We keep hearing the same thing from small fabrication shops: the welder crawls round a half-tonne frame or waits for the crane to turn it. I want a powered welding positioner for them, a tilting turntable that carries 600 kg with the load's centre 150 mm off the table face and 100 mm off centre. The table should be at least 850 mm across and take the M16 T-bolts they already own. It should tilt from level to at least 115 degrees, reach upright in under a minute, and turn endlessly both ways from 0.1 to 1.2 rpm. With the table upright, a part of 900 mm radius must clear the floor. With it level, the face must stay below 1.4 m for loading.

It lives among spatter and grinding dust, in a bay 2 m deep and 1.3 m wide, empty table included. It runs from a 400 V five-pole 16 A socket and may draw 1 kW. Welding current, 300 A at 60% duty, has to come back from the turning table to an ordinary cable socket without going through the bearings. If the power fails, nothing may drop or drift. The welder works it from beside the part and needs an emergency stop in the hand. Their cranes lift a tonne, so stay under that. Floors take M16 anchors, and bolting down is fine.

We'll build about 40 a year, and parts plus labour should stay under €7,000 each. We're a welded-steel machinery shop. There's one gantry mill, booked most of the week, and no money for patterns or dies.

# The design

**What 600 kg asks of two axes**

The payload weighs 5.89 kN. With the table upright and the load 100 mm off centre, rotation must hold 5.89 × 0.1 = 590 N·m. Tilt is harder and depends on how far the table face stands from the tilt axis. I need room for a spindle and its bearings, so I put the face at 240 mm. The load then sits 390 mm up and 100 mm out, or 403 mm from the axis: 2,370 N·m. I allow 400 N·m for the imbalance of table and cradle, an estimate, and design for 2,770 N·m.

Two targets set the height. A 900 mm part must clear the floor and the level face must stay under 1,400 mm. A tilt axis at 1,008 mm gives 1,008 mm of swing and a face at 1,248 mm. Channel risers 200 mm high lift the base to suit.

**Carrying the cradle**

A single arm with one big bearing leaves the table open on three sides, but that bearing takes all the overhung moment and wants a slewing ring or a heavy casting. I hang a box cradle between two side plates 630 mm apart instead. Each pivot is a 60 mm journal in a lined bush. The worst one sees about 13 kN at full load with the gear force added, or 13,000 / (60 × 58) = 3.7 MPa, far under the 140 or so that a lined bush carries at this slow speed.

The side plates are 10 mm S235, edged with 90 × 8 flat bar. Frame, cradle and table are mostly laser-cut plate, welded, on a base of sawn channel and tube. At 40 a year that needs no patterns, and it is the main thing I do for the €7,000. Welding moves plate, so wherever position matters I leave stock and machine afterwards. The pivot seats are bored in line on the gantry, and the tilt shaft's bearing seat is milled from the finished pivot. The reducer's seat is then bored from that one with a line-boring bar, off the gantry.

**Tilting 2,770 N·m with a small motor**

A reducer straight on the pivot would have to be rated near 3,500 N·m, a costly unit. A cylinder on a 200 mm crank is simple, but over 122 degrees its arm shrinks to 200 × cos 61° = 97 mm, so at the far end, where the load still asks about 2,630 N·m, it must push 27 kN. I choose a toothed sector, 192 teeth on the full circle at module 4, driven by a 19-tooth pinion: 10.1:1. At 95% efficiency the reducer sees 2,770 / (10.1 × 0.95) = 289 N·m. A catalogue two-stage worm unit of 400:1 gives 360 N·m, a factor of 1.25.

The motor is 0.37 kW, 2.58 N·m at 1,370 rpm. Through 400:1 at 35% efficiency that makes 361 N·m. Tilt speed is 1,370 / (400 × 10.1) = 0.34 rpm, so upright takes 44 s. The poor worm efficiency is welcome here: the gear resists being driven back, and a spring brake on the motor does the holding.

The rim is a separate piece of quenched and tempered 42CrMo4, screwed and dowelled to a mild steel plate. I leave it unhardened after hobbing so that it keeps its shape, and harden the pinion. The pinion sits between a flanged bearing unit and the reducer, so it isn't overhung.

Switches end the tilt at 0 and 117 degrees. Behind them, steel dogs meet a 40 mm pin at −2 and 120. At 120 degrees a stalled drive and the load together put (5,180 + 2,630) / 0.285 = 27 kN on that pin. At about 45 mm from the side plate it bends to roughly 195 MPa; normalised C45 yields at 305.

**Turning slowly and smoothly**

A slewing ring would carry the table, but a C45 spindle in two taper roller bearings does it with stock parts and our own turning. The bearings' backs face each other, which widens their effective spread, and one locknut sets the preload. A bearing tube, welded to the cradle's top and a brace below, holds both cups.

A 104-tooth wheel and 17-tooth pinion at module 2.5 follow a 300:1 worm gearmotor. The reducer sees 590 / (6.12 × 0.95) = 102 N·m of its 145. The 0.25 kW motor on an inverter covers 5 to 93 Hz, or 0.07 to 1.37 rpm. At 93 Hz it still gives 0.95 × 300 × 0.5 × 6.12 × 0.95 = 830 N·m at the table. At 5 Hz, where the worms' efficiency is 0.38, the load asks 0.89 of the motor's 1.77 N·m. The pinion runs in its own housing on a carrier bored in one holding. The gearmotor only rides on the shaft, held by a torque arm, so its position doesn't disturb the mesh.

**Table, welding current and cables**

The table is a rounded square, 964 mm across the flats. The top is 21.5 mm thick, faced from 25 mm plate after welding, over a 10 mm backing plate. Four 18 mm slots run over grooved bars that stop the T-bolt heads turning.

Two bronze-graphite brushes, rated 150 A each, run on the dry rim of the spindle flange. Their brass holder and the outlet socket are insulated from the cradle. A 35 mm² lead bonds cradle to frame, so stray current has a path round the pivots. That lead and the rotation motor's cable pass through one hollow trunnion. With 0.8 m free and the cables laid untwisted at half tilt, 122 degrees of travel twists them about 76 degrees a metre each way. Torsion cable, rated for 180, takes that, so I need no slip ring.

The controls fill the space behind the cradle, between the side plates, under a gasketed cover. A separate cabinet would take floor from the bay.

**Building and servicing it**

Weld and machine the frame, then fit the tilt reducer, motor and shaft. Build the cradle complete with table on the bench, bring it into mesh between the side plates, and slide the trunnions in from outside. Shims under the pivot flanges set 0.2 mm of end float. A slit cam on the far trunnion is set on test. The table comes off later without touching the bearings: a long key reaches each hub bolt from below as the table turns.

**Check against the brief**

- 600 kg at 150 and 100 mm: met by calculation on both drives; load test to follow.
- Table 850 mm: met, 964 at its narrowest. M16 T-bolts: met, 28 mm heads in 32 mm grooves.
- Tilt 115 degrees: met, 117 at the switch. Upright in a minute: met, 44 s.
- 0.1 to 1.2 rpm: met, 0.07 to 1.37.
- Swing 900 mm and face under 1.4 m: met, 1,008 and 1,248.
- Bay: met. The table sweeps 1,137 mm across, and depth is about 1.7 m with a corner at its furthest forward.
- 1 kW: to be measured. The motors' 0.62 kW at about 65% efficiency takes 0.95 kW, and fan and controls come on top. But the full load asks only 0.37 × 289 / 361 + 0.25 × 590 / 830 = 0.47 kW of them, or 0.73 kW drawn, about 0.85 with fan, brake and controls.
- Five-pole 16 A supply and M16 anchors: met, with a matching plug and four 18 mm holes in the risers.
- Spatter and dust: not met until the sector's teeth have a cover or wiper; then to be tested.
- 300 A return: the socket is rated for it, the brushes only if they share it evenly. Measure each, and add a third if one passes 150 A; stray current through the bearings is to be tested.
- Holding without power: brakes and worms on both axes. The load brings at most 2,770 / 4,042 = 0.69 N·m to the tilt brake's 5, and 590 / 1,835 = 0.32 to the rotation brake, whose torque must still be specified; drift to be tested under load.
- Hand control: met, a pendant on about 6 m of lead, whose stop cuts both drives.
- Under a tonne: I budgeted 702 kg, but the pieces as drawn come nearer 800 with risers. To be weighed.
- €7,000: not costed. Plate weldments, catalogue worm units and plain pivots serve it. Parts and labour must be priced before release, and the gantry's hours set against its free ones.

The weak spots follow from my own choices. A tilt of 130 degrees would take the table's corners past the apron by about 55 mm, and by 25 at a steel stop behind it. That is a nip, since an arm needs 120. The brief asks only 115 degrees, so the tilt ends just past that, and the corners pass the apron by about 190 mm, and by 155 at the steel stop. Risers 320 mm high would still leave only about 35 mm at the rails and 70 at the front riser. Mine are 120 mm lower and the side plates reach down to suit, which makes those gaps 155 and 190. A leg needs 180, and the rails don't give it, so beyond 92 degrees the table turns only while a button is held. That doesn't protect a bystander, so the gap stays open until the rails get a guard. With the load upright, the payload tips the machine about its front riser with 5.89 × 0.395 = 2.3 kN·m, more than I expect its own weight to hold, so it must be anchored. Even with that weight left out, the rear pair of anchors holds only 2.3 / 0.965 = 2.4 kN; one M16 anchor takes some 10 in sound concrete. The two lifting eyes stand well behind the centre of gravity, and hung from them alone the machine would swing nose down. So it leaves us with a third eye fitted, an eye nut on an M16 T-bolt in a slot of the level table, turned to the front. With the centre of gravity about 230 mm behind the tilt axis, that eye takes 800 × (557 − 230) / (557 + 430) = 265 kg, or 375 along a sling leg at 45 degrees, where it is rated for 500. It comes off before work starts. The sector's greased teeth are open and will collect dust. Wiping by hand won't settle that: they need a cover or a fixed wiper, which isn't in the model yet.

A lift on all three legs is still to be tried.

design.py (build123d, millimetres) builds the pieces and their assembly, and ends with product, the parts list, where each made piece names the folder of its shop programs. Its other words: bodies: what moves as one, the first standing still; joins: how the copies of a body hold; joints: a tree, each at 0 in the pose drawn; stops: copies that meet at the end of a range; couples: gears, screws, belts and cables; followers: pushed along until they touch; springs: their two ends; cables: drawn only; order: each copy with the way it comes from, and how far; show: about six seconds of the product at work; stands: false if it is held, hung or bolted down; mounted: what a wall, door or bench holds; carries: the load of its use; yearly: how many are made in a year; spec: the ratings, loads, sizes and flows of such a product; turn: leaves its place by turning; drives: what moves each axis; tools: tool points with their payload; unit: two parts of one bought reducer or screw. Part 1 of 4:

FILE: design.py
"""Two-axis welding positioner, 600 kg: a slotted table turns on a box cradle, which tilts between two side plates.

x runs along the tilt axis toward the motor side, y to the rear, z up from the floor.
u and v are y and z measured from the tilt axis. Sizes of the cradle and the table are measured from where the two axes cross.
"""

import functools
import math
from types import SimpleNamespace as Sizes

from build123d import *


def sin(angle):
    return math.sin(math.radians(angle))


def cos(angle):
    return math.cos(math.radians(angle))


def tan(angle):
    return math.tan(math.radians(angle))


def polar(radius, angle):
    return (radius * cos(angle), radius * sin(angle))


def bolt_circle(diameter, count, start=0, centre=(0, 0)):
    return [(centre[0] + diameter / 2 * cos(start + 360 * k / count), centre[1] + diameter / 2 * sin(start + 360 * k / count)) for k in range(count)]


def corners(length, width, centre=(0, 0)):
    return [(centre[0] + a * length / 2, centre[1] + b * width / 2) for a, b in ((-1, -1), (1, -1), (1, 1), (-1, 1))]


# ---- Standard parts
PITCH = {3: 0.5, 4: 0.7, 5: 0.8, 6: 1, 8: 1.25, 10: 1.5, 12: 1.75, 20: 2.5}
TAP_DRILL = {3: 2.5, 4: 3.3, 5: 4.2, 6: 5, 8: 6.8, 10: 8.5, 12: 10.2, 20: 17.5}
CLEAR = {3: 3.4, 4: 4.5, 5: 5.5, 6: 6.6, 8: 9, 10: 11, 12: 13.5}
CAP_HEAD = {4: (7, 3), 6: (10, 5), 8: (13, 6), 10: (16, 8), 12: (18, 10)}  # ISO 4762: head, key
HEX_HEAD = {6: (10, 4), 8: (13, 5.3), 10: (16, 6.4), 12: (18, 7.5)}  # ISO 4017: across flats, height
NUT = {6: 5.2, 12: 10.8}  # ISO 4032: height
BUTTON_HEAD = {3: (5.7, 1.65, 2), 4: (7.6, 2.2, 2.5), 5: (9.5, 2.75, 3), 6: (10.5, 3.3, 4)}  # ISO 7380: head, height, key
WASHER = {6: (6.4, 12, 1.6), 8: (8.4, 16, 1.6), 12: (13, 24, 2.5)}  # ISO 7089
SHIM = Sizes(d=35, bore=25.1, t=1)  # DIN 988; thinner or thicker packs are chosen at assembly
GLAND_HOLE = 20.5  # for M20 x 1.5 glands
CHAMFER = 1  # lead-in of seats and shaft ends

# ---- The axes
AXIS_Z = 1008
TILT_RANGE = (-2, 120)  # from one steel stop to the other; there the table's corners still pass the apron by 156, and by 140 if all the welding errs one way
TILT_LIMIT = 117  # the switches open at 0 and here
TILT_ZONE = 92  # up to here the table's corners keep a leg's 180 from the rails; beyond, it turns only while a button is held
TABLE_FACE = 240  # from the tilt axis
TABLE_TURN = 47.5  # the slots from x

# ---- Risers and base
RISER = Sizes(h=200, flange=100, wall=12, length=880, ys=(5, 910))  # the channel's root radii are left sharp
ANCHOR_D, ANCHOR_SPAN, ANCHOR_IN = 18, 760, 60  # for M16 floor anchors
PACKER = Sizes(length=160, t=10)
RAIL = Sizes(h=100, half=50, x=340, front=-70, length=1095, tube_wall=4, tube_r=4, wall=6)  # a boxed beam: a tube inside, a channel outside
CAP_T = 5
RAIL_Z = RISER.h + PACKER.t
BASE_TOP = RAIL_Z + RAIL.h
CROSS_L = 2 * (RAIL.x - RAIL.half)
CROSS_Y = (305, 975)  # backs of the cross members

# ---- Side plates and the flat bar round them
SIDE_X, SIDE_T = 315, 10
SIDE_OUT = SIDE_X + SIDE_T
BAND = Sizes(x=282, w=90, t=8, r=10)
NOSE_R, FRONT_U, SHOULDER_U, REAR_U = 114, 260, 642, 1000
UNDERCUT, SLOPE = 45, 43
FOOT_V = BASE_TOP - AXIS_Z
KNEE_V = -FRONT_U * tan(UNDERCUT) - NOSE_R / cos(UNDERCUT)
REAR_V = NOSE_R - (REAR_U - SHOULDER_U) * tan(SLOPE)
KNEE_SET, SHOULDER_SET, REAR_SET = BAND.r * tan(UNDERCUT / 2), (BAND.r + BAND.t) * tan(SLOPE / 2), (BAND.r + BAND.t) * tan(45 - SLOPE / 2)
BAND_RUNS = (KNEE_V - FOOT_V - KNEE_SET, (FRONT_U + NOSE_R * sin(UNDERCUT)) / cos(UNDERCUT) - KNEE_SET, SHOULDER_U - SHOULDER_SET,
             (REAR_U - SHOULDER_U) / cos(SLOPE) - SHOULDER_SET - REAR_SET, REAR_V - FOOT_V - REAR_SET)
BAND_FOLD = Sizes(t=BAND.t, w=BAND.w, runs=BAND_RUNS, bends=((UNDERCUT - 90, BAND.r), (180 - UNDERCUT, NOSE_R - BAND.t), (SLOPE, BAND.r), (90 - SLOPE, BAND.r)))
APRON = Sizes(t=BAND.t, w=2 * BAND.x, runs=(BAND_RUNS[0], 96), bends=BAND_FOLD.bends[:1])
DECK_U = 425
DECK = Sizes(t=BAND.t, w=2 * BAND.x, runs=(BAND_RUNS[2] - DECK_U, 42), bends=BAND_FOLD.bends[2:3])
REAR_T = 3
REAR_PANEL = Sizes(t=REAR_T, w=2 * BAND.x, runs=(BAND_RUNS[4], 25), bends=((90 - SLOPE, BAND.r + BAND.t - REAR_T),))
COVER = Sizes(t=3, w=630, length=448, start=22, screws=(62, 440))  # along the slope
COVER_HOLES = [(along - COVER.start, side) for along in COVER.screws for side in (-1, 1)]
GASKET = Sizes(t=6, ends=18, sides=31)  # closed-cell EPDM foam; the seams under it are ground flush
SPACER = Sizes(d=16, bore=8.4, t=4)  # one under each cover bolt: the gasket is squeezed by a third
COVER_RIM = Sizes(t=3, h=25, r=3, w=550, length=375, start=50)  # a flange under the cover, which keeps its edges straight between the bolts
DRIP = Sizes(t=3, w=640, r=3, start=622, clear=11, leg=30)  # a lip on the deck's shoulder; the cover's top edge is tucked under it
INNER_X = 299  # the line of eyes and cover screws on the flat bar
EYE_U, EYE_HOLE = 557, 21  # the rear two of three lifting points: the third is the front eye, on the level table
EYE_BLOCK = Sizes(w=40, length=50, h=30, hole=SIDE_X - INNER_X)
EYE = Sizes(d=20, length=30, collar=40, rise=14, outer=72, inner=40, h=71)  # DIN 580 M20
# DIN 582 M16 on a T-bolt DIN 787, in a table slot that is turned to the front for lifting; it takes 265 kg. The washer takes up the bolt's length
FRONT_EYE = Sizes(at=430, d=16, length=63, head=28, head_t=10, washer=60, bore=17, t=15, collar=35, rise=13, outer=63, inner=35, h=62)
HOOD = Sizes(r=119, t=8, length=120)
MOTOR_HOLE = 215
BULKHEAD_U, BULKHEAD_T, BULKHEAD_H = 610, 3, NOSE_R - BAND.t - FOOT_V
FLOOR_T, FLOOR_L = 3, REAR_U - BAND.t - BULKHEAD_U - BULKHEAD_T
FLOOR_GLAND = (-240, 700)  # x, y: the pendant's lead
REAR_GLAND = (-120, 490)  # x, z: the mains lead
BULKHEAD_GLANDS = ((215, 0), (-150, 0))  # x, v: tilt motor, level switch
SIDE_GLANDS = ((760, -400), (760, -100), (760, -170))  # u, v: rotation motor, end switch, zone switch

# ---- Tilt bearings
PIVOT = Sizes(d=170, spigot=100, play=0.15, inner=284, seat=330, face=352, boss=360, bore=51, circle=138, screws=6, counterbore=18, sunk=11, relief=2)
PIVOT_HOLES = bolt_circle(PIVOT.circle, PIVOT.screws, 90)
PIVOT_SEAT = Sizes(t=22, stock=25)  # a ring through each side plate, faced and bored in the welded frame
PIVOT_SHIM = Sizes(t=1, bore=101)  # under each flange; packs of 0 to 2, in steps of 0.1, set the end float and centre the rim on its pinion
BUSH = Sizes(bore=60, d=65, length=60)
BOSS = Sizes(d=100, bore=60, start=242, end=263)
TRUNNION = Sizes(d=59.95, spigot=BOSS.bore - 0.02, start=245, flange=98, shoulder=279, relief=2, step=342, stub=25, end=364, circle=80, screws=6, counterbore=14, sunk=9)
TRUNNION_HOLES = bolt_circle(TRUNNION.circle, TRUNNION.screws, 30)
HOLLOW = Sizes(stub=49.97, end=381, bore=40)  # the far trunnion's stub carries the cam
THRUST = Sizes(d=90, bore=60.5, t=4.9)  # the shims leave the cradle 0.2 of end float between the two
LINER = Sizes(bore=35, length=14, collar=47, t=3)  # guards the cables at both mouths of the hollow trunnion
DIAL = Sizes(d=80, bore=TRUNNION.stub + 2, t=1.5, ticks=24, tick=(31, 38), tick_w=0.15, tick_deep=0.3, holes=bolt_circle(60, 2, 57.5))
POINTER = Sizes(r=15, tip=38, t=2, angle=155)

# ---- Tilt drive: 400:1 in the reducer, 192:19 on the sector
TILT_M, SECTOR_Z, TILT_PINION_Z, TILT_SHIFT, TILT_BACKLASH = 4, 192, 19, 0.5, 0.25  # the shift is the pinion's
TILT_CENTRES = TILT_M * ((SECTOR_Z + TILT_PINION_Z) / 2 + TILT_SHIFT)
MESH = -18 * 360 / SECTOR_Z  # where the pinion stands
PINION_UV = polar(TILT_CENTRES, MESH)
RIM = Sizes(x=-278, w=40, flange=19, inner=328, tip=TILT_M * (SECTOR_Z + 2) / 2, first=-97.5 * 360 / SECTOR_Z, last=-1.5 * 360 / SECTOR_Z, circle=346,
            screws=7, first_screw=-11.5, screw_pitch=26)
RIM_SCREWS = [polar(RIM.circle, RIM.first_screw - RIM.screw_pitch * k) for k in range(RIM.screws)]
RIM_DOWELS = [polar(RIM.circle, a) for a in (RIM.first_screw - k * RIM.screw_pitch for k in (0.5, RIM.screws - 1.5))]  # reamed through rim and plate together
DOWEL_D = 10
SECTOR = Sizes(t=12, r=366, fall=13, seat=RIM.inner - 2, faced=1)  # its round edge is the rim's pilot
RIM_REBATE = SECTOR.r + 0.03
TILT_BOX = Sizes(second=75, first=50, span=140, half=86, corner=40, wide=46, face=56, spigot=95, circle=115, screws=8, sleeve=50, bore=35, key=(10, 3.3),
                 worm=17, barrel=36, input_worm=13, input_barrel=26, head=50, head_w=68, way=1, inlet=80, flange=160, flange_t=12, ratios=(40, 10))
TILT_MOTOR = Sizes(d=140, length=270, cowl=125, flange=160, spigot=110, circle=130, neck=100, neck_l=38, shaft=14, shaft_l=30, key=5, box=68, box_top=99, grille=47, blower=False)  # IEC 71 B5
TILT_BOX_X = 65
TILT_INPUT = (TILT_BOX.second - TILT_BOX.first, TILT_BOX.span)
MOTOR_UV = (PINION_UV[0] + TILT_INPUT[0] * cos(MESH) - TILT_INPUT[1] * sin(MESH), PINION_UV[1] + TILT_INPUT[0] * sin(MESH) + TILT_INPUT[1] * cos(MESH))
SEAT = Sizes(t=12, spot=136, faced=2.5, top=-120, reach=350, window=170, window_at=(470, -450))  # the reducer's face is cut square to its bore in the welded frame
SEAT_X = TILT_BOX_X - TILT_BOX.face + SEAT.faced - SEAT.t
SEAT_HOLES = bolt_circle(TILT_BOX.circle, TILT_BOX.screws, MESH + 22.5, PINION_UV)
SLEEVE_OUT = 4  # a reducer's hollow shaft stands so far out of its faces
TILT_SHAFT = Sizes(start=-370, d=39.96, collar=48, shoulder=-236, end_d=34.98, groove=(37.5, 1.85))
TILT_SHAFT_STEP, TILT_SHAFT_END = TILT_BOX_X - TILT_BOX.face - SLEEVE_OUT, TILT_BOX_X + TILT_BOX.face + SLEEVE_OUT - 1
TILT_PINION = Sizes(w=44, bore=40, hub=64, length=58)
TILT_PINION_X = TILT_SHAFT.shoulder - TILT_PINION.length
TILT_PINION_KEY = Sizes(w=12, h=8, length=50, deep=5, hub=3.3, at=TILT_SHAFT.shoulder - TILT_PINION.length / 2)  # DIN 6885 A
TILT_BOX_KEY = Sizes(w=10, h=8, length=80, deep=5, hub=3.3, at=TILT_BOX_X)  # DIN 6885 A
END_WASHER = Sizes(d=48, t=6)
GUARD = Sizes(r=70, t=4, mouth=122, end=-232, hole=54, gap=5)  # round the pinion, open toward the sector
GUARD_FOLD = Sizes(t=GUARD.t, w=GUARD.end + SIDE_X, runs=(0, 0), bends=((360 - GUARD.mouth, GUARD.r),))
BRIDGE_FOLD = Sizes(t=GUARD.t, w=SIDE_X + RIM.x - GUARD.gap, runs=(0, 0), bends=((GUARD.mouth, GUARD.r),))  # shuts the mouth beside the rim

# ---- The tilt shaft's outer bearing, UCFC208: its spigot sits in a seat from which the reducer's is bored in line
UNIT = Sizes(d=145, t=9, spigot=100, play=0.04, spigot_l=10, circle=120, hole=14, hub=92, h=26, middle=11)
INSERT = Sizes(bore=40, ball=80, w=21, rim=51.8, length=49.2, short=19, grub=8, key=4, grub_in=8)  # UC208, with two grub screws
UNIT_BOLTS = bolt_circle(UNIT.circle, 4, 45)
UNIT_HOLES = bolt_circle(UNIT.circle, 4, 45, PINION_UV)

# ---- Limit switches (EN 50047) and stops
SWITCH = Sizes(w=31, h=30, back=-48, front=7, head=25, holes=20)
LEVER = Sizes(at=20, length=30, w=12, z=33, t=4, shaft=7, roller=18, roller_w=7, opens=25, travel=70)  # it opens its switch at 25 degrees and gives 45 more
STRIKER = Sizes(t=3, w=55, runs=(45, 38), bends=((42, 3),))
STRIKE_AT = 22  # where the roller meets the tab
SWITCH_BRACKET = Sizes(t=4, w=100, runs=(55, 30), bends=((90, 4),), slot=20)  # its slots set where the table stops level
SWITCH_X, SWITCH_BRACKET_U = -172, 415
DECK_SCREWS = [(SWITCH_X + 26, u) for u in (440, 490)]
# The cam is clamped on the far trunnion and set on test. Its top turns a lever by 47 degrees: 8 more of lift than opens the switch, 11 less than the lever allows
CAM = Sizes(x=364, t=12, hub=34, play=0.05, top=85, foot=68, dwell=18, ramp=33, lead=17.5, ear=46, ear_w=32, slit=2, screw=37)  # lead: from its middle to a switch that it opens
CAM_SWITCHES = Sizes(r=132, angles=[side * (TILT_LIMIT - TILT_ZONE) / 2 for side in (1, -1)])  # end switch and zone switch, on holes tapped from the bored pivot
CAM_SWITCH_HOLES = [hole for angle in CAM_SWITCHES.angles for hole in bolt_circle(SWITCH.holes, 2, angle + 90, polar(CAM_SWITCHES.r, angle))]
CAM_ANGLE = CAM_SWITCHES.angles[0] - CAM.lead - TILT_LIMIT
STOP = Sizes(u=285, d=40, end=264, flange=90, t=10, holes=bolt_circle(68, 4, 45))  # a pin through the sector side plate, which takes the stalled drive's 18 kN
STOP_HOLES = [(STOP.u + u, v) for u, v in STOP.holes]
DOG = Sizes(w=56, length=40, t=15, hollow=22, deep=8)  # one for each end of the tilt, on the sector plate

# ---- Cradle
CRADLE = Sizes(left=-248, right=250, half=180, top=108, bottom=-277, t=8, r=12, top_t=15, cover_t=3, cover_in=4)
CRADLE_IN = CRADLE.half - CRADLE.t
CRADLE_WALL = Sizes(t=CRADLE.t, w=CRADLE.top - CRADLE.bottom, runs=(CRADLE.right - CRADLE.left - CRADLE.r - CRADLE.t, CRADLE.half - CRADLE.r - CRADLE.t), bends=((90, CRADLE.r),))
WELD_GAP = 0.4  # a cut hole over the round that is welded into it
BRACKET_BOLTS = corners(190, 88, (48, 31))  # x, z on the front wall
BRACKET_HOLE = 14.5  # its play lets the bracket find the torque arm
BRACE = Sizes(z=-64, t=8, right=50, notch=(-80, -150), way=(-165, 145), way_d=30, window=110, window_at=(-172, -15))  # way: the welding return; window: the bonding lead's loop
LUG = Sizes(side=30, t=8)
LUGS = [(CRADLE.left + LUG.side / 2, s * (CRADLE_IN - LUG.side / 2)) for s in (-1, 1)] + [(CRADLE.right - CRADLE.t - LUG.side / 2, -140), (90, CRADLE_IN - LUG.side / 2)]
GUARD_LUGS = [polar(GUARD.r + GUARD.t + LUG.side / 2, angle) for angle in (0, -90)]  # the guard's plate is screwed on once the reducer's seat is bored
VENT = Sizes(length=90, w=8, pitch=16, count=6)

# ---- Spindle
UPPER = Sizes(bore=75, d=125, t=37, cup=29, z=76)  # 33115
LOWER = Sizes(bore=70, d=125, t=41, cup=32, z=-58)  # 33214
SEAL_T = 0.5
TUBE = Sizes(d=160, bore=112, seat=UPPER.d - 0.03, top=116, bottom=-81)  # the lower cup stands 9 out of it and centres the pinion carrier
FLANGE = Sizes(d=250, z=135, t=30, spigot=99.85, top=190, bore=70, circle=180, screws=8, counterbore=18, sunk=11)
FLANGE_HOLES = bolt_circle(FLANGE.circle, FLANGE.screws, 22.5)
KEY_WAY = Sizes(at=polar(FLANGE.circle / 2, TABLE_TURN + 157.5), d=22)  # beside the tube: a long key reaches each hub bolt from below as the table is turned
END_PLATE = Sizes(d=90, t=10, holes=bolt_circle(36, 3, 60))
WHEEL_TOP = LOWER.z - LOWER.t - SEAL_T
WHEEL = Sizes(bore=65, hub=92, length=70, teeth=15, w=40, recess=71, recess_l=4, holes=20)
WHEEL_Z = WHEEL_TOP - WHEEL.length
LOCKNUT = Sizes(thread=60, pitch=2, d=80, t=11, washer=86, washer_t=1.5, tab=8, tab_deep=2.5)  # KM12 and MB12
SPINDLE = Sizes(collar=90, waist=72, end=-186, relief=57, top=FLANGE.top - 1,
                wheel_seat=WHEEL.bore - 0.04, lower_seat=LOWER.bore + 0.02, upper_seat=UPPER.bore + 0.03, flange_seat=FLANGE.bore + 0.08)
NIPPLE = Sizes(thread=13.16, pitch=1.337, length=6.5, flats=14, h=4, head=6.5)  # DIN 71412 A, G1/4
GREASE_WAY = Sizes(d=11.8, deep=141, tap=12, cross=5, z=-48)  # up the spindle, and out between its bearings
TAB_SLOT = Sizes(w=LOCKNUT.tab, h=6, length=28, deep=LOCKNUT.tab_deep, at=SPINDLE.end + 8)
FLANGE_KEY = Sizes(w=20, h=12, length=50, deep=7.5, hub=4.9, at=162)  # DIN 6885 A
WHEEL_KEY = Sizes(w=18, h=11, length=56, deep=7, hub=4.4, at=-134)  # DIN 6885 A

# ---- Rotation drive: 300:1 in the gearmotor, 104:17 on the wheel
# The pinion runs between two bearings in a housing, which the carrier ties to the bearing tube; the gearmotor rides on its shaft, held by a torque arm.
TURN_M, WHEEL_TEETH, TURN_PINION_Z, TURN_BACKLASH = 2.5, 104, 17, 0.1  # the pinion's teeth are crowned 0.012 for its lean of 0.6 mrad at full load; drawn straight
TURN_CENTRES, TURN_MESH = TURN_M * (WHEEL_TEETH + TURN_PINION_Z) / 2, -9
TURN_XY = polar(TURN_CENTRES, TURN_MESH)
TURN_BOX = Sizes(second=50, first=30, span=130, half=60, corner=12, wide=35, face=42, spigot=70, circle=85, screws=4, sleeve=40, bore=25, key=(8, 3.3),
                 worm=13, barrel=30, input_worm=9, input_barrel=27, head=40, head_w=56, way=-1, inlet=55, flange=90, flange_t=8, ratios=(30, 10))  # sizes 030 and 050
TURN_MOTOR = Sizes(d=120, length=250, cowl=115, flange=90, spigot=60, circle=None, neck=84, neck_l=20, shaft=11, shaft_l=23, key=4, box=60, box_top=92, grille=42, blower=True)  # IEC 63 B14
TURN_BOX_Z = 36
TURN_MOTOR_XY = (TURN_XY[0] + TURN_BOX.second - TURN_BOX.first, TURN_XY[1] + TURN_BOX.span)
CARRIER = Sizes(t=23, w=148, r=60, pilot=LOWER.d + 0.03, bore=80, circle=142, screws=8, dowel=8, dowel_l=30, dowel_in=12)
CARRIER_HOLES = bolt_circle(CARRIER.circle, CARRIER.screws, 22.5)
CARRIER_DOWEL = (-CARRIER.circle / 2, 0)
BALL = Sizes(bore=30, d=62, w=16, z=-104)  # 6206
PINION_BUSH = Sizes(bore=20, d=23, length=20)
TURN_PINION = Sizes(w=44, journal=PINION_BUSH.bore - 0.03, collar=36, seat=30.01, seat_top=-83, seat_groove=(28.6, 1.6), neck=29.5, d=24.98, end=88, groove=(23.9, 1.3))
TURN_TEETH_Z = WHEEL_Z + WHEEL.teeth + (WHEEL.w - TURN_PINION.w) / 2
HOUSING = Sizes(flange=112, t=10, d=78, bore=54, spigot=CARRIER.bore - 0.03, floor=TURN_TEETH_Z - 2, groove=(65, 2.15), flat=16.5, flat_top=-110, holes=bolt_circle(96, 4, 45))  # its flat clears the wheel
HOUSING_END = HOUSING.floor - PINION_BUSH.length
TURN_KEY = Sizes(w=8, h=7, length=70, deep=4, hub=3.3, at=TURN_BOX_Z)  # DIN 6885 A
ARM = Sizes(t=10, r=53, length=125, eye=20, angle=-123)
ARM_BUSH = Sizes(bore=12.2, sleeve=17, d=24, length=14)
ARM_Z = TURN_BOX_Z - TURN_BOX.face - ARM.t
ARM_XY = (TURN_XY[0] + ARM.length * cos(ARM.angle), TURN_XY[1] + ARM.length * sin(ARM.angle))
BACK = Sizes(t=15, edge=17)
SHELF = Sizes(t=15, w=50, z=ARM_Z + (ARM.t + ARM_BUSH.length) / 2)

# ---- Table
TOP = Sizes(side=964, r=300, t=21.5, stock=25)  # it is faced, square to the hub's seat, once the table is welded
BACKING = Sizes(side=TOP.side, cut=556, t=10, bore=100)
TABLE_UNDER = TABLE_FACE - TOP.t - BACKING.t
SLOT = Sizes(w=18, start=158, end=488, r=3)  # T-slots 18 for M16 bolts DIN 787 and nuts DIN 508, which go in from below at the outer end
RIM_LUG = Sizes(w=50, t=20, r=2, seats=(548, 476))  # seats: at a slot, between two slots
CHANNEL = Sizes(w=60, h=35, groove=32, deep=20, start=150, end=460)  # the groove has the width of DIN 650's undercut, and keeps their 28 square heads from turning
TABLE_BOLT = Sizes(r=200, beside=44, d=10, length=20, flats=15, h=9.2, flange=22.3, edge=1.5)  # DIN 6921, on both sides of each channel
TABLE_BOLTS = [(TABLE_BOLT.r * cos(90 * k) - s * TABLE_BOLT.beside * sin(90 * k), TABLE_BOLT.r * sin(90 * k) + s * TABLE_BOLT.beside * cos(90 * k)) for k in range(4) for s in (-1, 1)]
HUB = Sizes(d=200, bore=100, z=FLANGE.z + FLANGE.t)

# ---- Welding return, 300 A at 60% duty
BRUSH = Sizes(side=20, play=0.2, length=45, x=18, z=147)
# The holder's screws stand 3 clear of the brass all round, in pockets that its cover shuts
HOLDER = Sizes(w=112, front=128, back=198, top=BRUSH.z + (BRUSH.side + BRUSH.play) / 2, fixings=((-44, 140), (44, 140), (44, 163)), fixing_d=9, counterbore=18, sunk=14, lug_y=158, lug_z=135, cover_ys=(145, 180), tails=(14, 123))
PAD = Sizes(t=4, w=160, front=120, back=190, play=0.6)  # it stands out round the holder, shuts the cable's notch and keys the lug
HOLDER_Z = CRADLE.top + PAD.t
BRUSH_COVER = Sizes(t=2, w=HOLDER.w, runs=(HOLDER.back - HOLDER.front, 20), bends=((-90, 2),), notch=8)
SPRING_SEAT = HOLDER.back + BRUSH_COVER.bends[0][1]
BRUSH_SPRING = Sizes(wire=1.4, d=15, coils=7, free=44, fitted=SPRING_SEAT - FLANGE.d / 2 - BRUSH.length)
CABLE_LUG = Sizes(hole=13, palm=20, t=2.6, end=38, tube=12.4, bore=9.8, barrel=18)  # 50 mm2, M12
LUG_SLEEVE = Sizes(d=16, bore=13, start=24, length=45, glue=0.05)  # shrunk over the holder's lug where it passes the cradle's top
TAIL_LUG = Sizes(hole=8.4, palm=14, t=2, end=27, tube=9, bore=7, barrel=13)  # 25 mm2, M8
BOND_LUG = Sizes(hole=10.5, palm=17, t=2.4, end=31.5, tube=10.6, bore=8.2, barrel=15)  # 35 mm2, M10
BOND_AT = Sizes(cradle=(-20, -258), frame=(320, -365))  # u, v of the bonding lead's bolts, on bare metal
LUG_WAY_D = 22
LUG_WAY = (-HOLDER.w / 2 - CABLE_LUG.tube / 2, HOLDER.lug_y)
EARTH_AT = (-104, -165)  # x, z on the front wall
EARTH_DISC = Sizes(d=80, t=4, collar=34, flats=30, play=0.2, collar_l=7, corner=2)  # the flats of its collar key it in the wall
SOCKET = Sizes(head=26, head_h=3, bore=13, deep=11, flats=19, corners=21.1, neck=10, d=18, pitch=1, shoulder=26, end=42, nut=24, nut_h=4)  # its hexagon keys it in the disc
EARTH_WASHER = Sizes(d=48, bore=SOCKET.d + EARTH_DISC.play, t=4)

# ---- Controls
PANEL = Sizes(w=480, h=340, t=4, v=-210, stand=15, holes=corners(450, 310))
DIN_RAIL = Sizes(length=400, y=100, holes=(-170, 0, 170))
TERMINAL_RAIL = Sizes(length=200, x=-115, y=-85, holes=(-85, 85))
SWITCHGEAR = {"breaker": (-165, 54, 86, 72, 3), "phase": (-120, 23, 90, 78, 2), "fuse": (-85, 36, 86, 72, 2), "main": (-35, 45, 78, 88, 4),
              "reversing": (50, 90, 78, 88, 8), "overload": (135, 45, 72, 80, 4)}  # x, width, height, depth, poles
TERMINALS = {"mains": (-192, 30, 50, 48, 5), "terminals": (-117, 106, 50, 48, 20), "secondary": (-33, 12, 56, 52, 1)}
TRANSFORMER = Sizes(at=(45, -85), w=84, h=76, deep=86, holes=corners(64, 64))
INVERTER = Sizes(at=(165, -75), w=72, h=144, deep=128, holes=corners(58, 132))
EARTH_STUD = (270, -440)  # x, v on the bulkhead
ISOLATOR = Sizes(x=-190, z=680, plate=48, holes=corners(36, 36), body=44, deep=42, shaft_hole=10)
PENDANT = Sizes(at=(-512, -245), angle=112, length=385, w=72, h=58, sleeve=165, stop=300, buttons=6, first=72, pitch=31)
PLUG = Sizes(at=(690, 150), angle=26, d=62, length=125, gland=30, terminals=50)  # IEC 60309, 3P + N + E, 16 A

# ---- Cable clips: the place of each screw, and the cable's heading
SIDE_CLIPS = ((430, -112, -15), (600, -215, -45), (250, -277, -45))  # u, v: two on the rotation motor's cable, one on the bonding lead
LEAD_CLIPS = ((430, 50, -15), (430, -68, -5))  # u, v: end switch, zone switch
BOND_CLIP = (-33, -205, -90)  # u, v, in the cradle
RETURN_CLIPS = ((50, -112, 180), (-65, -112, 180))  # u, v: they keep the welding return on the sector plate, away from the wheel
MOTOR_CLIP = (-98, 122, 30)  # x, y, under the cradle's top; its screw is reached through the brace

# ---- Depths of blind threads
DIAL_TAP, POINTER_TAP, TILT_SHAFT_TAP, END_PLATE_TAP, HUB_TAP, TOP_TAP, TUBE_TAP = 7, 13, 22, 18, 19, 13, 18
HOLDER_TAPS = Sizes(lug=17, cover=11, tail=13)

# ---- Small bought parts, and the insides of bought units
RACE = 12  # the cups' raceways lean so far from the axis
ROLLER_D, ROLLERS = 12, 20
BALL_SPLIT = 41
RUN = 0.05  # play of a unit's own bearings
BOX_TAP = 15
BRAKE_L, FAN_L = 42, 22
COWL = Sizes(t=1.5, sunk=4, hub=24)  # its grille lies sunk in a rim
BLOWER = Sizes(d=90, length=32, hub=40)
GLAND = Sizes(thread=20, length=17, flats=25, h=27, bore=13, nut=6)
CLIP = Sizes(cable=10, earth=12, lead=6, w=12, wall=2.3, t=1.8, beside=8, end=6)  # each is 1 smaller than its cable, and grips it
STANDOFF = Sizes(d=6, flats=10, stud=10, deep=12)
GROMMET = Sizes(bore=20, d=34, lip=3)
WIRE_LUG = Sizes(hole=6.4, palm=11, t=1, length=24, tube=5.5, barrel=11)
SLEEVE = Sizes(length=35, d=17.5, collar=2)
HAT = Sizes(w=35, h=7.5, crown=27, t=1)  # EN 60715 top-hat rail
FOOT_T = 3
BUTTON_WELL = 6


# ================================================================ Shapes that several pieces share
LOW, HIGH = (Align.CENTER, Align.CENTER, Align.MIN), (Align.CENTER, Align.CENTER, Align.MAX)
FLIP = Rot(180, 0, 0)


def spot(origin, x_dir=(1, 0, 0), z_dir=(0, 0, 1)):
    return Location(Plane(origin, x_dir, z_dir))


def broken(profile):
    """Radius and z of a turned outline whose corners are (diameter, z) or (diameter, z, chamfer)."""
    points = [Vector(d / 2, z) for d, z, *_ in profile]
    out = []
    for k, (here, corner) in enumerate(zip(points, profile)):
        beside = (points[k - 1], points[(k + 1) % len(points)])
        out += [here + (other - here).normalized() * corner[2] for other in beside] if len(corner) > 2 else [here]
    return [(p.X, p.Y) for p in out]


def turned(profile):
    with BuildPart() as blank:
        with BuildSketch(Plane.XZ):
            Polygon(*broken(profile), align=None)
        revolve(axis=Axis.Z)
    return blank.part


def ring_profile(d, bore, start, end, edge=CHAMFER):
    return [(bore, start, edge), (d, start, edge), (d, end, edge), (bore, end, edge)]


def drill_depth(thread, depth):
    return depth + math.ceil(2.5 * PITCH[thread])


def tapped(thread, depth):
    """The room of a blind tapped hole that goes down from z = 0, with the drill's point."""
    drill, floor = TAP_DRILL[thread], -drill_depth(thread, depth)
    return turned([(0, 0), (thread, 0), (thread, -depth), (drill, -depth), (drill, floor), (0, floor - drill / 2 / tan(59))])


def holes(places, d):
    """Round holes in the open sketch."""
    with Locations(*places):
        Circle(d / 2, mode=Mode.SUBTRACT)


def link(r, far_r, length):
    """Two rounds on x, and the web between their tangents."""
    touch = math.degrees(math.acos((r - far_r) / length))
    (x, y), (far_x, far_y) = polar(r, touch), polar(far_r, touch)
    with BuildLine() as edge:
        ThreePointArc((x, y), (-r, 0), (x, -y))
        Line((x, -y), (length + far_x, -far_y))
        ThreePointArc((length + far_x, -far_y), (length + far_r, 0), (length + far_x, far_y))
        Line((length + far_x, far_y), (x, y))
    return Face(edge.wire())


def legs(fold):
    """Where each straight of a folded strip starts: x along it, z through its thickness. A positive bend folds up."""
    places = [Location()]
    for run, (angle, r) in zip(fold.runs, fold.bends):
        centre = r + fold.t if angle > 0 else -r
        places.append(places[-1] * Pos(run, 0, centre) * Rot(0, -angle, 0) * Pos(0, 0, -centre))
    return places


def folded(fold):
    """A strip with its bends, from y = 0 to its width."""
    with BuildPart() as strip:
        for k, place in enumerate(legs(fold)):
            if fold.runs[k]:
                with Locations(place):
                    Box(fold.runs[k], fold.w, fold.t, align=Align.MIN)
            if k < len(fold.bends):
                angle, r = fold.bends[k]
                end = place * Pos(fold.runs[k], 0, 0)
                with BuildSketch(Plane(end * Plane.YZ.location)):
                    Rectangle(fold.w, fold.t, align=Align.MIN)
                revolve(axis=Axis((0, 0, r + fold.t if angle > 0 else -r), (0, -angle, 0)).located(end), revolution_arc=abs(angle))
    return strip.part


def channel(w, h, wall, length):
    with BuildPart() as bar:
        with BuildSketch():
            Rectangle(w, h, align=(Align.CENTER, Align.MIN))
            with Locations((0, wall)):
                Rectangle(w - 2 * wall, h, align=(Align.CENTER, Align.MIN), mode=Mode.SUBTRACT)
        extrude(amount=length)
    return bar.part


def tooth_gaps(module, teeth, backlash, which=None, shift=0):
    """The gaps of a 20 degree involute gear that has a tooth on +x, with the root that the hob's corner leaves."""
    pitch, space, corner = module * teeth / 2, (math.pi / 2 - 2 * shift * tan(20)) * module + backlash, 0.2 * module
    base, root, tip, deep = pitch * cos(20), pitch - (1.25 - shift) * module, pitch + (1.1 + shift) * module, (1.25 - shift) * module - corner
    land = space / 2 - deep * tan(20) - corner / cos(20)
    involute = lambda r: math.degrees(math.tan(a := math.acos(min(1, base / r))) - a)
    rolled = lambda a: Vector(pitch - deep - corner * cos(a), deep * tan(a) + corner * sin(a)).rotate(Axis.Z, math.degrees((land - deep * tan(a)) / pitch))
    foot = [rolled(a) for a in (0, 25, 45, 58, 66, 70)]
    radii = [foot[-1].length + (tip - foot[-1].length) * (k / 4) ** 1.5 for k in range(1, 5)]
    flank = [foot[-1], *[Vector(polar(r, math.degrees(space / 2 / pitch) + involute(r) - involute(pitch))) for r in radii]]
    with BuildSketch() as gap:
        with BuildLine():
            Spline(*foot)
            Spline(*flank)
            Line(flank[-1], (tip + module, 0))
            mirror(about=Plane.XZ)
            ThreePointArc(foot[0], (root, 0), (foot[0].X, -foot[0].Y))
        make_face()
    return [gap.face().rotate(Axis.Z, 360 * (k + 0.5) / teeth) for k in which or range(teeth)]


def key_place(key, shaft):
    """The floor of a keyway on the +x side of a shaft along z."""
    return spot((round(shaft) / 2 - key.deep, 0, key.at), (0, 0, 1), (1, 0, 0))


def cut_keyseat(key, shaft):
    with BuildSketch(Plane(key_place(key, shaft))) as seat:
        SlotOverall(key.length, key.w)
    extrude(seat.sketch, amount=key.h, mode=Mode.SUBTRACT)


def cut_keyway(key, bore):
    Box(bore / 2 + key.hub, key.w, 1000, align=(Align.MIN, Align.CENTER, Align.CENTER), mode=Mode.SUBTRACT)


# ================================================================ Risers and base
ANCHORS = [((RISER.length + s * ANCHOR_SPAN) / 2) for s in (-1, 1)]


def make_riser():
    with BuildPart() as riser:
        add(channel(RISER.h, RISER.flange, RISER.wall, RISER.length))
        with Locations(*[spot((RISER.h / 2, ANCHOR_IN, z), (0, 1, 0), (1, 0, 0)) for z in ANCHORS]):
            Hole(ANCHOR_D / 2, RISER.wall)
    return riser.part


def make_packer():
    with BuildPart() as packer:
        with BuildSketch():
            RectangleRounded(PACKER.length, RISER.flange, 3)
        extrude(amount=PACKER.t)
    return packer.part


def make_rail_tube():
    with BuildPart() as tube:
        with BuildSketch():
            RectangleRounded(RAIL.h, RAIL.half, RAIL.tube_r)
            Rectangle(RAIL.h - 2 * RAIL.tube_wall, RAIL.half - 2 * RAIL.tube_wall, mode=Mode.SUBTRACT)
        extrude(amount=RAIL.length)
    return tube.part


def make_rail_channel():
    return channel(RAIL.h, RAIL.half, RAIL.wall, RAIL.length)


def make_cross_member():
    return channel(RAIL.h, RAIL.half, RAIL.wall, CROSS_L)


def make_rail_cap():
    with BuildPart() as cap:
        with BuildSketch():
            RectangleRounded(2 * RAIL.half, RAIL.h, 2)
        extrude(amount=CAP_T)
    return cap.part


# ================================================================ Frame
def side_outline():
    """The inside of the flat bar, in u and v."""
    r, front, rear = NOSE_R - BAND.t, FRONT_U + BAND.t, REAR_U - BAND.t
    knee = (front, -front * tan(UNDERCUT) - r / cos(UNDERCUT))
    nose = (-r / tan(UNDERCUT / 2), r)
    shoulder = (SHOULDER_U - BAND.t * tan(SLOPE / 2), r)
    back = (rear, REAR_V - BAND.t * tan(45 - SLOPE / 2))
    with BuildSketch() as outline:
        Polygon((rear, FOOT_V), back, shoulder, nose, knee, (front, FOOT_V), align=None)
        for corner, radius in ((knee, BAND.r + BAND.t), (nose, r), (shoulder, BAND.r), (back, BAND.r)):
            fillet(outline.vertices().sort_by_distance((*corner, 0))[0], radius)
    return outline.sketch


def make_motor_side_plate():
    with BuildPart() as plate:
        with BuildSketch():
            add(side_outline())
            holes([(0, 0)], PIVOT.d + WELD_GAP)
            holes([MOTOR_UV], MOTOR_HOLE)
        extrude(amount=SIDE_T)
    return plate.part


def screws_of(*clips):
    return [clip[:2] for clip in clips]


SIDE_TAPS = {12: UNIT_HOLES, 10: [*STOP_HOLES, BOND_AT.frame], 5: screws_of(*SIDE_CLIPS, *LEAD_CLIPS), 4: CAM_SWITCH_HOLES}


def make_sector_side_plate():
    with BuildPart() as plate:
        with BuildSketch():
            add(side_outline())
            holes([(0, 0)], PIVOT.d + WELD_GAP)
            holes([PINION_UV], UNIT.spigot)  # the shaft bearing's seat; the pinion goes in through it
            holes(SIDE_GLANDS, GLAND_HOLE)
            holes([(STOP.u, 0)], STOP.d + WELD_GAP)
            for d, places in SIDE_TAPS.items():
                holes(places, d)
        extrude(amount=SIDE_T)
        chamfer(plate.edges().filter_by(GeomType.CIRCLE).filter_by(lambda edge: (edge.arc_center - Vector(PINION_UV)).length < 1), CHAMFER)
    return plate.part


def band_holes(side):
    """Place and diameter of the holes in a flat bar: the eye's, then the cover's. side: 1 by the motor, -1 by the sector."""
    y, leg = BAND.w / 2 + side * (INNER_X - BAND.x - BAND.w / 2), legs(BAND_FOLD)
    return [(leg[2] * Pos(EYE_U, y) * FLIP, EYE_HOLE), *[(leg[3] * Pos(along, y) * FLIP, 8) for along in COVER.screws]]


def side_band(side):
    with BuildPart() as band:
        add(folded(BAND_FOLD))
        for place, d in band_holes(side):
            with Locations(place):
                Hole(d / 2, BAND.t)
    return band.part


def make_motor_side_band():
    return side_band(1)


def make_sector_side_band():
    return side_band(-1)


def make_apron():
    return folded(APRON)


DECK_HOLES = [(u - DECK_U, BAND.x + x) for x, u in DECK_SCREWS]


def make_deck():
    with BuildPart() as deck:
        add(folded(DECK))
        with Locations(*DECK_HOLES):
            Hole(CLEAR[6] / 2, DECK.t)
    return deck.part


ISOLATOR_AT, MAINS_AT = [(z - BASE_TOP, BAND.x - x) for x, z in ((ISOLATOR.x, ISOLATOR.z), REAR_GLAND)]
ISOLATOR_HOLES = [(ISOLATOR_AT[0] + a, ISOLATOR_AT[1] + b) for a, b in ISOLATOR.holes]


def make_rear_panel():
    with BuildPart() as panel:
        add(folded(REAR_PANEL))
        with Locations(ISOLATOR_AT):
            Hole(ISOLATOR.shaft_hole / 2, REAR_T)
        with Locations(MAINS_AT):
            Hole(GLAND_HOLE / 2, REAR_T)
        with Locations(*ISOLATOR_HOLES):
            Hole(CLEAR[4] / 2, REAR_T)
    return panel.part


STANDOFFS = [(x, PANEL.v + y) for x, y in PANEL.holes]


def make_bulkhead():
    with BuildPart() as wall:
        with BuildSketch():
            with Locations((0, FOOT_V)):
                Rectangle(2 * SIDE_X, BULKHEAD_H, align=(Align.CENTER, Align.MIN))
            holes(BULKHEAD_GLANDS, GLAND_HOLE)
            holes([*STANDOFFS, EARTH_STUD], CLEAR[6])
        extrude(amount=BULKHEAD_T)
    return wall.part


def make_floor_plate():
    with BuildPart() as floor:
        with BuildSketch():
            Rectangle(2 * SIDE_X, FLOOR_L, align=(Align.CENTER, Align.MIN))
            holes([(FLOOR_GLAND[0], FLOOR_GLAND[1] - BULKHEAD_U - BULKHEAD_T)], GLAND_HOLE)
        extrude(amount=FLOOR_T)
    return floor.part


def make_gearbox_seat():
    front = FRONT_U + BAND.t
    clear = ((SEAT.reach - SEAT.top * sin(MESH)) / cos(MESH), SEAT.top), (front, (SEAT.reach - front * cos(MESH)) / sin(MESH))  # the cradle swings past this edge
    with BuildPart() as seat:
        with BuildSketch():
            Polygon((front, FOOT_V), (BULKHEAD_U, FOOT_V), (BULKHEAD_U, SEAT.top), *clear, align=None)
            holes([PINION_UV], TILT_BOX.spigot)
            holes(SEAT_HOLES, CLEAR[8])
            holes([SEAT.window_at], SEAT.window)
        extrude(amount=SEAT.t)
        with Locations((*PINION_UV, SEAT.t)):
            Cylinder(SEAT.spot / 2, SEAT.faced, align=HIGH, mode=Mode.SUBTRACT)
    return seat.part


def make_eye_block():
    with BuildPart() as block:
        with Locations((EYE_BLOCK.hole - EYE_BLOCK.w / 2, 0)):
            Box(EYE_BLOCK.w, EYE_BLOCK.length, EYE_BLOCK.h, align=HIGH)
        Hole(EYE.d / 2)
    return block.part


HOOD_FOLD = Sizes(t=HOOD.t, w=HOOD.length, runs=(0, 0), bends=((180, HOOD.r),))


def make_motor_hood():
    return folded(HOOD_FOLD)


def make_slope_cover():
    with BuildPart() as cover:
        with BuildSketch():
            RectangleRounded(COVER.length, COVER.w, 6, align=(Align.MIN, Align.CENTER))
            holes([(along, side * INNER_X) for along, side in COVER_HOLES], CLEAR[8])
        extrude(amount=COVER.t)
    return cover.part


def make_cover_gasket():
    with BuildPart() as gasket:
        with BuildSketch():
            with Locations((COVER.length / 2, 0)):
                RectangleRounded(COVER.length, COVER.w, 6)
                RectangleRounded(COVER.length - 2 * GASKET.ends, COVER.w - 2 * GASKET.sides, 3, mode=Mode.SUBTRACT)
            holes([(along, side * INNER_X) for along, side in COVER_HOLES], SPACER.d)
        extrude(amount=GASKET.t)
    return gasket.part


RIM_CORNER = COVER_RIM.r + COVER_RIM.t
COVER_RIM_FOLD = Sizes(t=COVER_RIM.t, w=COVER_RIM.h, runs=(COVER_RIM.length - RIM_CORNER - COVER_RIM.t, COVER_RIM.w - RIM_CORNER), bends=((90, COVER_RIM.r),))


def make_cover_rim():
    """Two of these angles make the flange."""
    return folded(COVER_RIM_FOLD)


DRIP_FOLD = Sizes(t=DRIP.t, w=DRIP.w, runs=(SHOULDER_U + DRIP.clear / sin(SLOPE) - DRIP.r * tan(SLOPE / 2) - DRIP.start, DRIP.leg), bends=((-SLOPE, DRIP.r),))


def make_drip_lip():
    return folded(DRIP_FOLD)


# ================================================================ Tilt bearings
def make_pivot_seat():
    with BuildPart() as seat:
        with BuildSketch():
            Circle(PIVOT.d / 2)
            holes([(0, 0)], PIVOT.spigot)
        extrude(amount=PIVOT_SEAT.t)
        chamfer(seat.edges().filter_by(GeomType.CIRCLE).group_by(Axis.Z)[-1].sort_by(SortBy.RADIUS)[0], CHAMFER)
        with Locations(*[(x, y, PIVOT_SEAT.t) for x, y in PIVOT_HOLES]):
            Hole(10 / 2)
    return seat.part


def make_pivot_shim():
    with BuildPart() as shim:
        with BuildSketch():
            Circle(PIVOT.d / 2)
            holes([(0, 0)], PIVOT_SHIM.bore)
            holes(PIVOT_HOLES, CLEAR[10])
        extrude(amount=PIVOT_SHIM.t)
    return shim.part


PIVOT_PROFILE = [(BUSH.d, PIVOT.inner, CHAMFER), (PIVOT.spigot - PIVOT.play, PIVOT.inner, CHAMFER), (PIVOT.spigot - PIVOT.play, PIVOT.seat - PIVOT.relief),
                 (PIVOT.spigot - PIVOT.relief, PIVOT.seat - PIVOT.relief), (PIVOT.spigot - PIVOT.relief, PIVOT.seat),
                 (PIVOT.d, PIVOT.seat, CHAMFER), (PIVOT.d, PIVOT.face, 2), (PIVOT.spigot, PIVOT.face), (PIVOT.spigot, PIVOT.boss, 2), (PIVOT.bore, PIVOT.boss, 0.5),
                 (PIVOT.bore, PIVOT.inner + BUSH.length, 0.5), (BUSH.d, PIVOT.inner + BUSH.length)]


def make_pivot_flange():
    with BuildPart() as flange:
        add(turned(PIVOT_PROFILE))
        with Locations(*[(x, y, PIVOT.face) for x, y in PIVOT_HOLES]):
            CounterBoreHole(CLEAR[10] / 2, PIVOT.counterbore / 2, PIVOT.sunk)
        with Locations(*[(x, y, PIVOT.boss) for x, y in DIAL.holes]):
            add(tapped(3, DIAL_TAP), mode=Mode.SUBTRACT)
    return flange.part


def trunnion_profile(stub, end, bore):
    lead, neck = (CHAMFER,) * bool(bore), BUSH.bore - TRUNNION.relief
    return [(bore, TRUNNION.start, *lead), (TRUNNION.spigot, TRUNNION.start, CHAMFER), (TRUNNION.spigot, BOSS.end), (TRUNNION.flange, BOSS.end, 0.5), (TRUNNION.flange, TRUNNION.shoulder, 0.5),
            (neck, TRUNNION.shoulder), (neck, TRUNNION.shoulder + TRUNNION.relief), (TRUNNION.d, TRUNNION.shoulder + TRUNNION.relief), (TRUNNION.d, TRUNNION.step, CHAMFER),
            (stub, TRUNNION.step), (stub, end, CHAMFER), (bore, end, *lead)]


TRUNNION_PROFILE, HOLLOW_PROFILE = trunnion_profile(TRUNNION.stub, TRUNNION.end, 0), trunnion_profile(HOLLOW.stub, HOLLOW.end, HOLLOW.bore)


def trunnion(profile):
    """Its flange goes in through the side plate's seat, and is screwed to the cradle's boss."""
    with BuildPart() as pin:
        add(turned(profile))
        with Locations(*[(x, y, TRUNNION.shoulder) for x, y in TRUNNION_HOLES]):
            CounterBoreHole(CLEAR[8] / 2, TRUNNION.counterbore / 2, TRUNNION.sunk, TRUNNION.shoulder - BOSS.end)
    return pin.part


def make_trunnion():
    with BuildPart() as pin:
        add(trunnion(TRUNNION_PROFILE))
        with Locations((0, 0, TRUNNION.end)):
            add(tapped(6, POINTER_TAP), mode=Mode.SUBTRACT)
    return pin.part


def make_hollow_trunnion():
    """The rotation motor's cable and the cradle's bonding lead run through it."""
    return trunnion(HOLLOW_PROFILE)


THRUST_PROFILE = ring_profile(THRUST.d, THRUST.bore, 0, THRUST.t, 0.5)


def make_thrust_washer():
    return turned(THRUST_PROFILE)


def make_dial():
    with BuildPart() as dial:
        with BuildSketch():
            Circle(DIAL.d / 2)
            holes([(0, 0)], DIAL.bore)
            holes(DIAL.holes, CLEAR[3])
        extrude(amount=DIAL.t)
        with BuildSketch(Plane.XY.offset(DIAL.t)):
            with PolarLocations(sum(DIAL.tick) / 2, DIAL.ticks, POINTER.angle):
                SlotCenterToCenter(DIAL.tick[1] - DIAL.tick[0], DIAL.tick_w)
        extrude(amount=-DIAL.tick_deep, mode=Mode.SUBTRACT)
    return dial.part


def make_pointer():
    touch = math.degrees(math.acos(POINTER.r / POINTER.tip))
    with BuildPart() as pointer:
        with BuildSketch() as flat:
            Circle(POINTER.r)
            Polygon((0, 0), polar(POINTER.r, -touch), (POINTER.tip, 0), polar(POINTER.r, touch), align=None)
            fillet(flat.vertices().sort_by(Axis.X)[-1], 1)
            holes([(0, 0)], CLEAR[6])
        extrude(amount=POINTER.t)
    return pointer.part


# ================================================================ Tilt drive and its limits
def make_toothed_rim():
    pitch = 360 / SECTOR_Z
    with BuildPart() as rim:
        with BuildSketch():
            Circle(RIM.tip)
            Circle(RIM.inner, mode=Mode.SUBTRACT)
            Polygon((0, 0), *[polar(2 * RIM.tip, a) for a in (RIM.first, -135, -90, -45, RIM.last)], align=None, mode=Mode.INTERSECT)
            add(tooth_gaps(TILT_M, SECTOR_Z, TILT_BACKLASH, range(math.floor(RIM.first / pitch), math.ceil(RIM.last / pitch))), mode=Mode.SUBTRACT)
            holes(RIM_SCREWS, 10)
            holes(RIM_DOWELS, DOWEL_D)
        extrude(amount=RIM.w)
        with Locations((0, 0, RIM.flange)):  # the rebate, which centres it on the sector plate
            Cylinder(RIM_REBATE, RIM.w, align=LOW, mode=Mode.SUBTRACT)
    return rim.part


TILT_CLIP_X = TILT_PINION_X - TILT_SHAFT.groove[1]

TILT_SHAFT_PROFILE = [(0, TILT_SHAFT.start), (TILT_SHAFT.d, TILT_SHAFT.start, CHAMFER), (TILT_SHAFT.d, TILT_CLIP_X), (TILT_SHAFT.groove[0], TILT_CLIP_X), (TILT_SHAFT.groove[0], TILT_PINION_X),
                      (TILT_SHAFT.d, TILT_PINION_X), (TILT_SHAFT.d, TILT_SHAFT.shoulder), (TILT_SHAFT.collar, TILT_SHAFT.shoulder, 0.5), (TILT_SHAFT.collar, TILT_SHAFT_STEP, 0.5),
                      (TILT_SHAFT.end_d, TILT_SHAFT_STEP), (TILT_SHAFT.end_d, TILT_SHAFT_END, CHAMFER), (0, TILT_SHAFT_END)]


def make_tilt_shaft():
    with BuildPart() as shaft:
        add(turned(TILT_SHAFT_PROFILE))
        cut_keyseat(TILT_PINION_KEY, TILT_SHAFT.d)
        cut_keyseat(TILT_BOX_KEY, TILT_SHAFT.end_d)
        with Locations((0, 0, TILT_SHAFT_END)):
            add(tapped(12, TILT_SHAFT_TAP), mode=Mode.SUBTRACT)
    return shaft.part


TILT_PINION_D = TILT_M * (TILT_PINION_Z + 2 + 2 * TILT_SHIFT)
TILT_TEETH_Z = TILT_PINION.length - TILT_PINION.w
TILT_PINION_PROFILE = [(TILT_PINION.bore, 0, CHAMFER), (TILT_PINION.hub, 0, CHAMFER), (TILT_PINION.hub, TILT_TEETH_Z), (TILT_PINION_D, TILT_TEETH_Z, CHAMFER),
                       (TILT_PINION_D, TILT_PINION.length, CHAMFER), (TILT_PINION.bore, TILT_PINION.length, CHAMFER)]


def make_tilt_pinion():
    with BuildPart() as pinion:
        add(turned(TILT_PINION_PROFILE))
        extrude(tooth_gaps(TILT_M, TILT_PINION_Z, TILT_BACKLASH, shift=TILT_SHIFT), amount=TILT_PINION.length, dir=(0, 0, 1), mode=Mode.SUBTRACT)
        cut_keyway(TILT_PINION_KEY, TILT_PINION.bore)
    return pinion.part


def flat_ring(d, bore, t):
    with BuildPart() as ring:
        with BuildSketch():
            Circle(d / 2)
            holes([(0, 0)], bore)
        extrude(amount=t)
    return ring.part


def make_shaft_end_washer():
    return flat_ring(END_WASHER.d, CLEAR[12], END_WASHER.t)


def make_pinion_guard():
    return folded(GUARD_FOLD)


def make_guard_bridge():
    return folded(BRIDGE_FOLD)


def make_guard_plate():
    with BuildPart() as plate:
        with BuildSketch():
            Circle(GUARD.r + GUARD.t)
            for lug in GUARD_LUGS:
                SlotCenterPoint((lug[0] / 2, lug[1] / 2), lug, LUG.side)
            holes([(0, 0)], GUARD.hole)
            holes(GUARD_LUGS, CLEAR[6])
        extrude(amount=GUARD.t)
    return plate.part


STOP_PROFILE = [(0, STOP.end), (STOP.d, STOP.end, CHAMFER), (STOP.d, SIDE_OUT - PIVOT.relief), (STOP.d - CHAMFER, SIDE_OUT - PIVOT.relief), (STOP.d - CHAMFER, SIDE_OUT),
                (STOP.flange, SIDE_OUT, CHAMFER), (STOP.flange, SIDE_OUT + STOP.t, CHAMFER), (0, SIDE_OUT + STOP.t)]


def make_stop_pin():
    with BuildPart() as pin:
        add(turned(STOP_PROFILE))
        with Locations(*[(x, y, SIDE_OUT + STOP.t) for x, y in STOP.holes]):
            Hole(CLEAR[10] / 2, STOP.t)
    return pin.part


def make_stop_dog():
    """The pin lies in its hollow when it stands at the origin."""
    with BuildPart() as dog:
        with BuildSketch():
            with Locations((0, STOP.d / 2 - DOG.deep)):
                RectangleRounded(DOG.w, DOG.length, 3, align=(Align.CENTER, Align.MIN))
            holes([(0, STOP.d / 2 - DOG.hollow)], 2 * DOG.hollow)
        extrude(amount=DOG.t)
    return dog.part


def make_striker():
    return folded(STRIKER)


def sector_corner(r):
    """Where a shoulder of the sector plate, falling from the cradle's top corner, meets that radius."""
    along = CRADLE.half * cos(SECTOR.fall) - CRADLE.top * sin(SECTOR.fall)
    length = math.sqrt(along**2 + r**2 - CRADLE.half**2 - CRADLE.top**2) - along
    return (CRADLE.half + length * cos(SECTOR.fall), CRADLE.top - length * sin(SECTOR.fall))


SECTOR_CORNER = sector_corner(SECTOR.r)
STRIKER_AT = spot((CRADLE.left - SECTOR.t + STRIKER.w, *SECTOR_CORNER), (0, cos(SECTOR.fall), -sin(SECTOR.fall)), (0, sin(SECTOR.fall), cos(SECTOR.fall))) * Pos(-STRIKER.runs[0], 0)
LEVEL_ROLLER = (STRIKER_AT * legs(STRIKER)[1] * Pos(STRIKE_AT, 0, -LEVER.roller / 2)).position
LEVEL_SWITCH_UV = (LEVEL_ROLLER.Y + LEVER.length + LEVER.at, LEVEL_ROLLER.Z)
SWITCH_BRACKET_V = NOSE_R - DECK.t - SWITCH_BRACKET.t - SWITCH_BRACKET.bends[0][1] - SWITCH_BRACKET.runs[0]
SWITCH_BRACKET_END = SWITCH_BRACKET_U + SWITCH_BRACKET.w
SWITCH_HOLES = [(LEVEL_SWITCH_UV[1] - SWITCH_BRACKET_V + s * SWITCH.holes / 2, SWITCH_BRACKET_END - LEVEL_SWITCH_UV[0]) for s in (-1, 1)]
BRACKET_TOP_HOLES = [(x - SWITCH_X - SWITCH_BRACKET.t - SWITCH_BRACKET.bends[0][1], SWITCH_BRACKET_END - u) for x, u in DECK_SCREWS]


def make_switch_bracket():
    with BuildPart() as bracket:
        add(folded(SWITCH_BRACKET))
        with Locations(*SWITCH_HOLES):
            Hole(4 / 2, SWITCH_BRACKET.t)
        with BuildSketch(Plane(legs(SWITCH_BRACKET)[1])):
            with Locations(*BRACKET_TOP_HOLES):
                SlotOverall(SWITCH_BRACKET.slot, CLEAR[6], rotation=90)
        extrude(amount=SWITCH_BRACKET.t, mode=Mode.SUBTRACT)
    return bracket.part


def make_limit_cam():
    """A slit collar with one lobe, which opens the zone switch, holds it, and then opens the end switch."""
    with BuildPart() as cam:
        with BuildSketch():
            Circle(CAM.hub)
            with BuildLine():
                Polyline(polar(CAM.top, CAM.dwell), polar(CAM.foot, CAM.ramp), (0, CAM.hub), (0, -CAM.hub), polar(CAM.foot, -CAM.ramp), polar(CAM.top, -CAM.dwell))
                CenterArc((0, 0), CAM.top, -CAM.dwell, 2 * CAM.dwell)
            make_face()
            Rectangle(CAM.ear, CAM.ear_w, align=(Align.MAX, Align.CENTER))
            Rectangle(CAM.ear, CAM.slit, align=(Align.MAX, Align.CENTER), mode=Mode.SUBTRACT)
            holes([(0, 0)], HOLLOW.stub + 2 * CAM.play)
        extrude(amount=CAM.t)
        with Locations(spot((-CAM.screw, 0, CAM.t / 2), (1, 0, 0), (0, 1, 0))):
            Cylinder(CLEAR[6] / 2, CAM.ear_w / 2, align=LOW, mode=Mode.SUBTRACT)
            Cylinder(6 / 2, CAM.ear_w / 2, align=HIGH, mode=Mode.SUBTRACT)
    return cam.part


# ================================================================ Cradle
def cradle_wall(axis_at):
    """Half of the box: a wall, the corner, and the motor side as far as the trunnion. axis_at: the tilt axis from the strip's edge."""
    with BuildPart() as wall:
        add(folded(CRADLE_WALL))
        with Locations(legs(CRADLE_WALL)[1] * Pos(CRADLE_WALL.runs[1], axis_at)):
            Hole((BOSS.d + WELD_GAP) / 2, CRADLE.t)
    return wall.part


def on_front(x, z):
    return (x - CRADLE.left, CRADLE.top - z)


def earth_keyhole(play=0):
    with BuildSketch() as hole:
        Circle((EARTH_DISC.collar - play) / 2)
        Rectangle(EARTH_DISC.collar, EARTH_DISC.flats - play, mode=Mode.INTERSECT)
    return hole.sketch


def make_cradle_front():
    with BuildPart() as wall:
        add(cradle_wall(CRADLE.top))
        with Locations(*[on_front(*at) for at in BRACKET_BOLTS]):
            Hole(BRACKET_HOLE / 2, CRADLE.t)
        extrude(Pos(*on_front(*EARTH_AT)) * earth_keyhole(), amount=CRADLE.t, mode=Mode.SUBTRACT)
    return wall.part


def make_cradle_rear():
    return cradle_wall(-CRADLE.bottom)


def cradle_plan(inset, r):
    with BuildSketch() as plan:
        with Locations((CRADLE.left, 0)):
            Rectangle(CRADLE.right - CRADLE.left - inset, 2 * (CRADLE.half - inset), align=(Align.MIN, Align.CENTER))
        fillet(plan.vertices().group_by(Axis.X)[-1], r)
    return plan.sketch


def make_cradle_top():
    with BuildPart() as top:
        with BuildSketch():
            add(cradle_plan(CRADLE.t, CRADLE.r + 1))
            holes([(0, 0)], TUBE.d + WELD_GAP)
            holes([KEY_WAY.at], KEY_WAY.d)
            holes(HOLDER.fixings, 6)
            holes(screws_of(MOTOR_CLIP), 5)
            with Locations((LUG_WAY[0], CRADLE_IN)):  # a notch for the earth cable
                SlotOverall(2 * (CRADLE_IN - LUG_WAY[1]) + LUG_WAY_D, LUG_WAY_D, rotation=90, mode=Mode.SUBTRACT)
        extrude(amount=CRADLE.top_t)
    return top.part


def make_sector_plate():
    u, v = SECTOR_CORNER
    with BuildPart() as plate:
        with BuildSketch():
            with BuildLine():
                Polyline((u, v), (CRADLE.half, CRADLE.top), (-CRADLE.half, CRADLE.top), (-u, v))
                ThreePointArc((-u, v), (0, -SECTOR.r), (u, v))
            make_face()
            holes([(0, 0)], BOSS.d + WELD_GAP)
            holes(RIM_SCREWS, CLEAR[10])
            holes(RIM_DOWELS, DOWEL_D)
            holes([BOND_AT.cradle], 10)
            holes(screws_of(BOND_CLIP, *RETURN_CLIPS), 5)
        extrude(amount=SECTOR.t)
        with BuildSketch():  # the rim's seat, faced in the welded cradle
            Circle(RIM.tip)
            Circle(SECTOR.seat, mode=Mode.SUBTRACT)
        extrude(amount=SECTOR.faced, mode=Mode.SUBTRACT)
    return plate.part


def make_tube_brace():
    x, y = BRACE.notch
    with BuildPart() as brace:
        with BuildSketch():
            Polygon((CRADLE.left, -CRADLE_IN), (x, -CRADLE_IN), (x, y), (BRACE.right, y), (BRACE.right, CRADLE_IN), (CRADLE.left, CRADLE_IN), align=None)
            holes([(0, 0)], TUBE.d + WELD_GAP)
            holes([KEY_WAY.at, *screws_of(MOTOR_CLIP)], KEY_WAY.d)
            holes([BRACE.way], BRACE.way_d)
            holes([BRACE.window_at], BRACE.window)
        extrude(amount=BRACE.t)
    return brace.part


TUBE_PROFILE = [*ring_profile(TUBE.d, TUBE.seat, TUBE.bottom, TUBE.top), (TUBE.seat, UPPER.z), (TUBE.bore, UPPER.z), (TUBE.bore, LOWER.z), (TUBE.seat, LOWER.z)]
TUBE_DOWEL_DEEP = CARRIER.dowel_in + 3
